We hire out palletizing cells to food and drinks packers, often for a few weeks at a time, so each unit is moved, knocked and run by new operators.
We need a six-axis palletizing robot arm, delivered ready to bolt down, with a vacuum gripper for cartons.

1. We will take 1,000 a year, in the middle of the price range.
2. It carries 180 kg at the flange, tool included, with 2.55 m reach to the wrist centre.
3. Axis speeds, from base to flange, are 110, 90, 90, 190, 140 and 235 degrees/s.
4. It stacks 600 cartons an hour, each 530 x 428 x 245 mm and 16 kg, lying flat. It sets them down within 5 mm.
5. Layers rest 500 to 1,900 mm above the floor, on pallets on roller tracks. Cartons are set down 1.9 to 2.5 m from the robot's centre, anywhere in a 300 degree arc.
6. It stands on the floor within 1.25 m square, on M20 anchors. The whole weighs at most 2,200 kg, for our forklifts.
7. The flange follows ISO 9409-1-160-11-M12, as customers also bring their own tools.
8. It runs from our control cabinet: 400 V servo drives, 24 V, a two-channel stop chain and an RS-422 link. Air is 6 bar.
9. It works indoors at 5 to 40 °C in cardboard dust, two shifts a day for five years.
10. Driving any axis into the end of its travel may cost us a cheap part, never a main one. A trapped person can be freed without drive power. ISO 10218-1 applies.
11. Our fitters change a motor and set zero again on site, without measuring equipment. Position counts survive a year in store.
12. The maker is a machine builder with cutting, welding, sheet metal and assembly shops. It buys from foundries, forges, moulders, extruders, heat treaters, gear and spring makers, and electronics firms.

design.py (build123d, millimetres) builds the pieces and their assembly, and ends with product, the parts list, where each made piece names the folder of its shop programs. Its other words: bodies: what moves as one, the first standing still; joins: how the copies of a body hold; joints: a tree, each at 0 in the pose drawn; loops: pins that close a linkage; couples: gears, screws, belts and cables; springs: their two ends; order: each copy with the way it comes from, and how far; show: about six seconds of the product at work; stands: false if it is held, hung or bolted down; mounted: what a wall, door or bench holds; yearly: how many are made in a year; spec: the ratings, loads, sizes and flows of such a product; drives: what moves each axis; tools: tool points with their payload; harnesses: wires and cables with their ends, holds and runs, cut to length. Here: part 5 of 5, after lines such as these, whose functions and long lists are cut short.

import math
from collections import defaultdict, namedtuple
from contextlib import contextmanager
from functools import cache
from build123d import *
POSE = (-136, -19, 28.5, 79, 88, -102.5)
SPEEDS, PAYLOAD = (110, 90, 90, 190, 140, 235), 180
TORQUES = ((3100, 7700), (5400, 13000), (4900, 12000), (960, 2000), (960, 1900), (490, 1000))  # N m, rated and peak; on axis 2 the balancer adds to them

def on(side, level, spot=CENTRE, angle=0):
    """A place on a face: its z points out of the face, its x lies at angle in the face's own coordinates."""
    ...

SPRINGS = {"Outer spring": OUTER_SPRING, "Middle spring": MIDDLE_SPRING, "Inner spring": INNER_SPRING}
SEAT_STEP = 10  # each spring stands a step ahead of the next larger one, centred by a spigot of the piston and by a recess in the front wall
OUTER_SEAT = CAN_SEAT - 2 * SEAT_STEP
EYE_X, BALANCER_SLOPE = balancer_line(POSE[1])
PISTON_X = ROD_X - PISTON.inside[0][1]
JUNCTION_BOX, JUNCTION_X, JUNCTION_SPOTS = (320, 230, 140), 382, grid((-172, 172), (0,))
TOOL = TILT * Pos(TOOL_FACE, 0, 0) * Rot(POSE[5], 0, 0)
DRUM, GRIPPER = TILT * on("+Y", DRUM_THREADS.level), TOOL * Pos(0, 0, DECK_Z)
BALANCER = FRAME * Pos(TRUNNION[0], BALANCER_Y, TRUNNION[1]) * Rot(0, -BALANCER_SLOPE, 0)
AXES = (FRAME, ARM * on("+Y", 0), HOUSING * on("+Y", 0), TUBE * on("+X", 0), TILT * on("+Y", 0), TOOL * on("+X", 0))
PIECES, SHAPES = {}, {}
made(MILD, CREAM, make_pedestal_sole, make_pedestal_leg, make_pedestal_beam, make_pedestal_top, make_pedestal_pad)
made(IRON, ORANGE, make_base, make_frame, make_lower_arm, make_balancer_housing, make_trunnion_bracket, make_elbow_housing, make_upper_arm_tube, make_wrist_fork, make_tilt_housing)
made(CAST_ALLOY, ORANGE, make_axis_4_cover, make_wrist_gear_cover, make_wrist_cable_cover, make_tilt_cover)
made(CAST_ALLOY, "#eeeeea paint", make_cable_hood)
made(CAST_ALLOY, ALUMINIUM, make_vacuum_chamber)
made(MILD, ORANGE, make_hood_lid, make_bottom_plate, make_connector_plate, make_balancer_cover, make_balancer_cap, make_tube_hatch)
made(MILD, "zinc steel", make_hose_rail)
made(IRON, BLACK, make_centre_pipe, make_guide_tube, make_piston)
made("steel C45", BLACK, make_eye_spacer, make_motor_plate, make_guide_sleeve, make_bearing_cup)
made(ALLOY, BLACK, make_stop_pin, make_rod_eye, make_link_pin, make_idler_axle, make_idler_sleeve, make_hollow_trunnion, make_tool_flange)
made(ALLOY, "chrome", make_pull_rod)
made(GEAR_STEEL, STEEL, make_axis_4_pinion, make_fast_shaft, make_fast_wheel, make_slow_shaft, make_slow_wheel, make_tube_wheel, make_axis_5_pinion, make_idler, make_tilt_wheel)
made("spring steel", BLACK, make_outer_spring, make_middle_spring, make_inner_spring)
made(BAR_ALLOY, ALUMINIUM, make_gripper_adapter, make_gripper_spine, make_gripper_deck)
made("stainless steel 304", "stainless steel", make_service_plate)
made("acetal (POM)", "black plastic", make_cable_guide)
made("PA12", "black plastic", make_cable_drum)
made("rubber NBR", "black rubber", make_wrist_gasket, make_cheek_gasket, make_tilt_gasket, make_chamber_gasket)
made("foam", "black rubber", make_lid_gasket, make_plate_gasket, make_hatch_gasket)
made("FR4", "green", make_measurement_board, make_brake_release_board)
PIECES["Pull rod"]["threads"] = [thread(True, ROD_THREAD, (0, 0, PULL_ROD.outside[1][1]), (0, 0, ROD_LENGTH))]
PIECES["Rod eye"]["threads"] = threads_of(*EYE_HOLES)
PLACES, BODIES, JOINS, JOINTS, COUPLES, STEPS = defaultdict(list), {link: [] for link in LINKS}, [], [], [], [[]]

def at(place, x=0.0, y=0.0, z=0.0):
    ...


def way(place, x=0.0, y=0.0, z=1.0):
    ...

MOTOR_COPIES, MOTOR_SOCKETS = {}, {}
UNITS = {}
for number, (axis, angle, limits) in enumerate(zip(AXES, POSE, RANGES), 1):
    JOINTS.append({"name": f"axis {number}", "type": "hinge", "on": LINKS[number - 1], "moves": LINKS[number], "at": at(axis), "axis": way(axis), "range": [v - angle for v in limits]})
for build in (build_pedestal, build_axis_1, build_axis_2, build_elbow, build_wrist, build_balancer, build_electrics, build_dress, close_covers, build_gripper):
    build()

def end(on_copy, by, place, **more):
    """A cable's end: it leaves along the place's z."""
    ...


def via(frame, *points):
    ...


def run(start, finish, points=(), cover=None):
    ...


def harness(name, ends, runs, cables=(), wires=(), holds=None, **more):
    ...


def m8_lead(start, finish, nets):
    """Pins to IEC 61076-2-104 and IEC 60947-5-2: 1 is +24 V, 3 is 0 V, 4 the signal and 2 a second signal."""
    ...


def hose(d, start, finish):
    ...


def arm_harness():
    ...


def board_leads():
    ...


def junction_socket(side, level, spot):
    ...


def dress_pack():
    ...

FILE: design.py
def gripper_lines(k, side):
    """One half of the gripper: regulator to filter to valve to ejector and to chamber, and the leads of its valve and its switch."""
    port = lambda unit, by, *face, **more: end(unit, by, UNITS[unit] * on(*face), **more)
    outer, inner = ("+Y", "-Y")[::side]
    air_filter, valve, half = f"Air filter-{k}", f"Solenoid valve-{k}", lambda *points: via(GRIPPER, *((x, side * y, z) for x, y, z in points))
    feed = (("+X", 25, (0, 30)), []) if side > 0 else (("-Y", -25, (0, 30)), via(GRIPPER, (360, 185, 114), (250, 165, 104), (180, 70, 86), (180, -70, 86), (250, -175, 100), (450, -203, 102)))
    lines = (("Feed hose", port("Regulator-1", "fitting", *feed[0]), port(air_filter, "fitting", "-X", -20, (0, 17)), feed[1]),
             ("Valve hose", port(air_filter, "fitting", "+X", 20, (0, 17)), port(valve, "fitting", "+X", 24, (0, 28)), half((665, 150, 80))),
             ("Ejector hose", port(valve, "fitting", inner, -22 * side, (0, 28)), port(f"Ejector-{k}", "fitting", inner, -30 * side, (75, 30)),
              half((615, 40, 82), (640, 90, 132), (590, 150, 142), (525, 190, 134), (520, 260, 116))),
             ("Blow-off hose", port(valve, "fitting", "-X", -24, (0, 20)), port(f"Elbow fitting-{k}", "fitting", "+X", 22, (0, 20)), []),
             ("Valve lead", end("Junction box-1", "M8 4", junction_socket("+X", JUNCTION_BOX[0] / 2, (20 * side, 110))), port(valve, "M8 4", "+Z", 98, exit=way(TOOL, 1, 0, 0)), half((625, 50, 167))),
             ("Switch lead", end("Junction box-1", "M8 4", junction_socket(outer, side * JUNCTION_BOX[1] / 2, (90, 90))), port(f"Vacuum switch-{k}", "M8 4", "-X", -16, (0, 60)), half((478, 235, 152))))
    for name, first, second, points in lines:
        a, b = (f"{name.lower()} {k} {word}" for word in ("in", "out"))
        nets = {2: f"BLOW{k}", 3: "TOOL0V", 4: f"VALVE{k}"} if name == "Valve lead" else {1: "TOOL24V", 3: "TOOL0V", 4: f"VACUUM{k}"}
        line, label = (hose(8, a, b), {}) if "hose" in name else (m8_lead(a, b, nets), {"keyed": f"label {name[0]}{k}"})
        yield harness(f"{name} {k}", {a: first | label, b: second | label}, [run(a, b, points)], [line], **{"after": "@suction deck"} if name == "Blow-off hose" else {})


HARNESSES = [arm_harness(), *board_leads(), *dress_pack(), *gripper_lines(1, 1), *gripper_lines(2, -1)]


def reach(*angles):
    return {f"axis {k}": angle - drawn for k, (angle, drawn) in enumerate(zip(angles, POSE), 1)}


def copies(name):
    maker, *sizes = SHAPES[name]
    shape = maker(*sizes)
    return [place * shape for place in PLACES[name]]


if __name__ == "__main__":
    assembly = Compound(children=[
        *copies("Pedestal top"),  # Pedestal top
        *copies("Pedestal leg"),  # Pedestal leg
        *copies("Pedestal beam"),  # Pedestal beam
        *copies("Pedestal sole"),  # Pedestal sole
        *copies("Pedestal pad"),  # Pedestal pad
        *copies("Guide sleeve"),  # Guide sleeve
        *copies("Base"),  # Base
        *copies("Washer M24"),  # Washer M24
        *copies("Screw M24x130"),  # Screw M24x130
        *copies("Stop pin"),  # Stop pin
        *copies("Screw M10x30"),  # Screw M10x30
        *copies("Taper plug"),  # Taper plug
        *copies("O ring 10"),  # O ring 10
        *copies("Frame"),  # Frame
        *copies("Shaft seal 110"),  # Shaft seal 110
        *copies("Reducer 1 case"),  # Reducer 1 case
        *copies("Reducer 1 carrier"),  # Reducer 1 carrier
        *copies("Reducer 1 main bearing"),  # Reducer 1 main bearing
        *copies("Reducer 1 crank"),  # Reducer 1 crank
        *copies("Reducer 1 disc"),  # Reducer 1 disc
        *copies("O ring 380.6"),  # O ring 380.6
        *copies("Reducer 1 centre gear"),  # Reducer 1 centre gear
        *copies("O ring 112"),  # O ring 112
        *copies("Centre pipe"),  # Centre pipe
        *copies("Screw M6x25"),  # Screw M6x25
        *copies("Snap ring 110"),  # Snap ring 110
        *copies("Bearing 61822 inner ring"),  # Bearing 61822 inner ring
        *copies("Bearing 61822 outer ring"),  # Bearing 61822 outer ring
        *copies("Snap ring 140"),  # Snap ring 140
        *copies("Cable guide"),  # Cable guide
        *copies("Washer M12"),  # Washer M12
        *copies("Screw M12x80"),  # Screw M12x80
        *copies("Washer M16"),  # Washer M16
        *copies("Screw M16x60"),  # Screw M16x60
        *copies("Main motor housing"),  # Main motor housing
        *copies("Main motor rotor"),  # Main motor rotor
        *copies("Main motor stator"),  # Main motor stator
        *copies("Main motor brake"),  # Main motor brake
        *copies("Main motor resolver"),  # Main motor resolver
        *copies("Main motor bearing"),  # Main motor bearing
        *copies("Main motor cover"),  # Main motor cover
        *copies("O ring 89.5"),  # O ring 89.5
        *copies("Reducer 1 input gear"),  # Reducer 1 input gear
        *copies("Oil plug"),  # Oil plug
        *copies("Trunk clamp"),  # Trunk clamp
        *copies("Screw M6x70"),  # Screw M6x70
        *copies("Middle clamp"),  # Middle clamp
        *copies("Screw M6x55"),  # Screw M6x55
        *copies("Arm clamp"),  # Arm clamp
        *copies("Screw M6x40"),  # Screw M6x40
        *copies("Damper 40x25"),  # Damper 40x25
        *copies("Reducer 2 case"),  # Reducer 2 case
        *copies("Reducer 2 carrier"),  # Reducer 2 carrier
        *copies("Reducer 2 main bearing"),  # Reducer 2 main bearing
        *copies("Reducer 2 crank"),  # Reducer 2 crank
        *copies("Reducer 2 disc"),  # Reducer 2 disc
        *copies("O ring 339.3"),  # O ring 339.3
        *copies("Screw M12x60"),  # Screw M12x60
        *copies("Reducer 2 input gear"),  # Reducer 2 input gear
        *copies("Lower arm"),  # Lower arm
        *copies("Screw M16x50"),  # Screw M16x50
        *copies("Elbow housing"),  # Elbow housing
        *copies("Bearing 71832 inner ring"),  # Bearing 71832 inner ring
        *copies("Bearing 71832 outer ring"),  # Bearing 71832 outer ring
        *copies("Shaft seal 180"),  # Shaft seal 180
        *copies("Upper arm tube"),  # Upper arm tube
        *copies("Diamond pin 8x30"),  # Diamond pin 8x30
        *copies("Dowel 10x24"),  # Dowel 10x24
        *copies("Bearing 71828 inner ring"),  # Bearing 71828 inner ring
        *copies("Bearing 71828 outer ring"),  # Bearing 71828 outer ring
        *copies("Shim 140"),  # Shim 140
        *copies("Dowel 4x8"),  # Dowel 4x8
        *copies("Bearing cup"),  # Bearing cup
        *copies("Bearing NJ304 inner ring"),  # Bearing NJ304 inner ring
        *copies("Bearing NJ304 outer ring"),  # Bearing NJ304 outer ring
        *copies("Bearing NJ203 inner ring"),  # Bearing NJ203 inner ring
        *copies("Bearing NJ203 outer ring"),  # Bearing NJ203 outer ring
        *copies("Tube wheel"),  # Tube wheel
        *copies("Screw M8x55"),  # Screw M8x55
        *copies("Fast shaft"),  # Fast shaft
        *copies("Key 6x16"),  # Key 6x16
        *copies("Fast wheel"),  # Fast wheel
        *copies("Slow shaft"),  # Slow shaft
        *copies("Key 8x22"),  # Key 8x22
        *copies("Slow wheel"),  # Slow wheel
        *copies("Dowel 6x20"),  # Dowel 6x20
        *copies("Axis 4 cover"),  # Axis 4 cover
        *copies("Shaft seal 100"),  # Shaft seal 100
        *copies("Wrist motor housing"),  # Wrist motor housing
        *copies("Wrist motor rotor"),  # Wrist motor rotor
        *copies("Wrist motor stator"),  # Wrist motor stator
        *copies("Wrist motor brake"),  # Wrist motor brake
        *copies("Wrist motor resolver"),  # Wrist motor resolver
        *copies("Wrist motor bearing"),  # Wrist motor bearing
        *copies("Wrist motor cover"),  # Wrist motor cover
        *copies("O ring 67.5"),  # O ring 67.5
        *copies("Axis 4 pinion"),  # Axis 4 pinion
        *copies("Screw M8x25"),  # Screw M8x25
        *copies("Reducer 3 case"),  # Reducer 3 case
        *copies("Reducer 3 carrier"),  # Reducer 3 carrier
        *copies("Reducer 3 main bearing"),  # Reducer 3 main bearing
        *copies("Reducer 3 crank"),  # Reducer 3 crank
        *copies("Reducer 3 disc"),  # Reducer 3 disc
        *copies("O ring 276"),  # O ring 276
        *copies("Reducer 3 input gear"),  # Reducer 3 input gear
        *copies("Screw M10x25"),  # Screw M10x25
        *copies("Screw M12x50"),  # Screw M12x50
        *copies("Wrist fork"),  # Wrist fork
        *copies("Shaft seal 90"),  # Shaft seal 90
        *copies("Shaft seal 45"),  # Shaft seal 45
        *copies("Shaft seal 70"),  # Shaft seal 70
        *copies("Damper 40x15"),  # Damper 40x15
        *copies("Wrist clamp"),  # Wrist clamp
        *copies("Screw M6x35"),  # Screw M6x35
        *copies("Tilt housing"),  # Tilt housing
        *copies("Flange motor housing"),  # Flange motor housing
        *copies("Flange motor rotor"),  # Flange motor rotor
        *copies("Flange motor stator"),  # Flange motor stator
        *copies("Flange motor brake"),  # Flange motor brake
        *copies("Flange motor resolver"),  # Flange motor resolver
        *copies("Flange motor bearing"),  # Flange motor bearing
        *copies("Flange motor cover"),  # Flange motor cover
        *copies("Reducer 6 input gear"),  # Reducer 6 input gear
        *copies("Motor plate"),  # Motor plate
        *copies("Screw M6x16"),  # Screw M6x16
        *copies("O ring 125"),  # O ring 125
        *copies("Reducer 6 case"),  # Reducer 6 case
        *copies("Reducer 6 carrier"),  # Reducer 6 carrier
        *copies("Reducer 6 main bearing"),  # Reducer 6 main bearing
        *copies("Reducer 6 crank"),  # Reducer 6 crank
        *copies("Reducer 6 disc"),  # Reducer 6 disc
        *copies("O ring 152"),  # O ring 152
        *copies("Screw M8x40"),  # Screw M8x40
        *copies("Tool flange"),  # Tool flange
        *copies("Screw M14x25"),  # Screw M14x25
        *copies("Tilt wheel"),  # Tilt wheel
        *copies("Bearing 32918 inner ring"),  # Bearing 32918 inner ring
        *copies("Bearing 32918 outer ring"),  # Bearing 32918 outer ring
        *copies("Screw M10x70"),  # Screw M10x70
        *copies("Sealing cap"),  # Sealing cap
        *copies("Hollow trunnion"),  # Hollow trunnion
        *copies("Shim 70"),  # Shim 70
        *copies("Bearing 71914 inner ring"),  # Bearing 71914 inner ring
        *copies("Bearing 71914 outer ring"),  # Bearing 71914 outer ring
        *copies("Cable drum"),  # Cable drum
        *copies("Screw M4x10"),  # Screw M4x10
        *copies("Diamond pin 10x24"),  # Diamond pin 10x24
        *copies("Angle gear case"),  # Angle gear case
        *copies("Angle gear output"),  # Angle gear output
        *copies("Angle gear input"),  # Angle gear input
        *copies("Axis 5 pinion"),  # Axis 5 pinion
        *copies("Bearing NU2209 inner ring"),  # Bearing NU2209 inner ring
        *copies("Bearing NU2209 outer ring"),  # Bearing NU2209 outer ring
        *copies("Key 10x70"),  # Key 10x70
        *copies("Screw M8x30"),  # Screw M8x30
        *copies("Idler"),  # Idler
        *copies("Bearing SL014914 inner ring"),  # Bearing SL014914 inner ring
        *copies("Bearing SL014914 outer ring"),  # Bearing SL014914 outer ring
        *copies("Idler sleeve"),  # Idler sleeve
        *copies("Idler axle"),  # Idler axle
        *copies("Screw M12x100"),  # Screw M12x100
        *copies("Wrist gasket"),  # Wrist gasket
        *copies("Wrist gear cover"),  # Wrist gear cover
        *copies("Screw M6x20"),  # Screw M6x20
        *copies("Balancer housing"),  # Balancer housing
        *copies("Guide tube"),  # Guide tube
        *copies("Bush 60"),  # Bush 60
        *copies("Rod wiper"),  # Rod wiper
        *copies("Set screw M6x4"),  # Set screw M6x4
        *copies("Grease nipple"),  # Grease nipple
        *copies("Outer spring"),  # Outer spring
        *copies("Middle spring"),  # Middle spring
        *copies("Inner spring"),  # Inner spring
        *copies("Pull rod"),  # Pull rod
        *copies("Piston"),  # Piston
        *copies("Screw M10x50"),  # Screw M10x50
        *copies("Rod eye"),  # Rod eye
        *copies("Bearing WS22209 inner ring"),  # Bearing WS22209 inner ring
        *copies("Bearing WS22209 outer ring"),  # Bearing WS22209 outer ring
        *copies("Balancer cover"),  # Balancer cover
        *copies("Eye spacer"),  # Eye spacer
        *copies("Link pin"),  # Link pin
        *copies("Screw M8x20"),  # Screw M8x20
        *copies("Trunnion bracket"),  # Trunnion bracket
        *copies("Bush 50"),  # Bush 50
        *copies("Balancer cap"),  # Balancer cap
        *copies("Screw M10x20"),  # Screw M10x20
        *copies("Measurement board"),  # Measurement board
        *copies("Battery"),  # Battery
        *copies("Cable gland"),  # Cable gland
        *copies("Earth stud"),  # Earth stud
        *copies("Plate gasket"),  # Plate gasket
        *copies("Connector plate"),  # Connector plate
        *copies("Power socket"),  # Power socket
        *copies("Screw M4x8"),  # Screw M4x8
        *copies("Round socket"),  # Round socket
        *copies("Panel nut"),  # Panel nut
        *copies("Air coupling"),  # Air coupling
        *copies("Standoff"),  # Standoff
        *copies("Brake button"),  # Brake button
        *copies("Button nut"),  # Button nut
        *copies("Brake sign"),  # Brake sign
        *copies("Brake release board"),  # Brake release board
        *copies("Screw M6x14"),  # Screw M6x14
        *copies("Hose rail"),  # Hose rail
        *copies("Large clamp"),  # Large clamp
        *copies("Small clamp"),  # Small clamp
        *copies("Hatch gasket"),  # Hatch gasket
        *copies("Service plate"),  # Service plate
        *copies("Service box"),  # Service box
        *copies("Screw M5x10"),  # Screw M5x10
        *copies("Screw M8x16"),  # Screw M8x16
        *copies("Tube hatch"),  # Tube hatch
        *copies("Bottom plate"),  # Bottom plate
        *copies("Lid gasket"),  # Lid gasket
        *copies("Hood lid"),  # Hood lid
        *copies("Cable hood"),  # Cable hood
        *copies("Screw M6x75"),  # Screw M6x75
        *copies("Cheek gasket"),  # Cheek gasket
        *copies("Wrist cable cover"),  # Wrist cable cover
        *copies("Tilt gasket"),  # Tilt gasket
        *copies("Tilt cover"),  # Tilt cover
        *copies("Dowel 12x24"),  # Dowel 12x24
        *copies("Gripper spine"),  # Gripper spine
        *copies("Gripper adapter"),  # Gripper adapter
        *copies("Screw M10x35"),  # Screw M10x35
        *copies("Screw M12x30"),  # Screw M12x30
        *copies("Gripper deck"),  # Gripper deck
        *copies("Chamber gasket"),  # Chamber gasket
        *copies("Vacuum chamber"),  # Vacuum chamber
        *copies("Ejector"),  # Ejector
        *copies("Screw M5x12"),  # Screw M5x12
        *copies("Vacuum switch"),  # Vacuum switch
        *copies("Air filter"),  # Air filter
        *copies("Solenoid valve"),  # Solenoid valve
        *copies("Elbow fitting"),  # Elbow fitting
        *copies("Regulator"),  # Regulator
        *copies("Suction cup"),  # Suction cup
        *copies("Junction box"),  # Junction box
        *copies("Carton"),  # Carton
    ])

product = {
    "name": "Six-axis palletizing robot, 180 kg at 2.55 m, with pedestal and vacuum gripper",
    "yearly": 1000,
    "pieces": PIECES,
    "bodies": BODIES,
    "joins": JOINS,
    "joints": JOINTS,
    "couples": COUPLES,
    "loops": [{"between": ["pull rod", "lower arm"], "at": at(BALANCER, EYE_X), "axis": way(AXES[1])}],
    "springs": [{"copy": f"{name}-1", "from": ["pull rod", at(BALANCER, PISTON_X + k * SEAT_STEP)], "to": ["balancer", at(BALANCER, OUTER_SEAT + k * SEAT_STEP)]} for k, name in enumerate(SPRINGS)],
    "drives": [{"joint": f"axis {k}", "by": MOTOR_COPIES[k], "rated": rated, "peak": peak, "speed": speed, "brake": True} for k, ((rated, peak), speed) in enumerate(zip(TORQUES, SPEEDS), 1)],
    "tools": [{"on": "Tool flange-1", "at": at(TOOL), "payload_kg": PAYLOAD}],
    "harnesses": HARNESSES,
    "order": STEPS[0],
    "show": [{"move": {"axis 1": 60, "axis 4": -40, "axis 5": -30, "axis 6": 50}, "seconds": 1.3},
             {"move": reach(39, 6, 19.5, 0, -25.5, 0), "seconds": 1.7},
             {"move": reach(39, 39, 21.5, 0, -60.5, 0), "seconds": 1.2},
             {"move": reach(39, 6, 19.5, 0, -25.5, 0), "seconds": 0.9},
             {"move": reach(*POSE), "seconds": 2}],
    "stands": False,
    "mounted": [f"Pedestal sole-{k}" for k in range(1, 5)],
    "spec": {"grams": 1310000 + 480000 + 40000,
             "loads": [{"on": "Tool flange-1", "newtons": round(PAYLOAD * 9.81), "way": [0, 0, -1], "at": at(TOOL)}]},
}
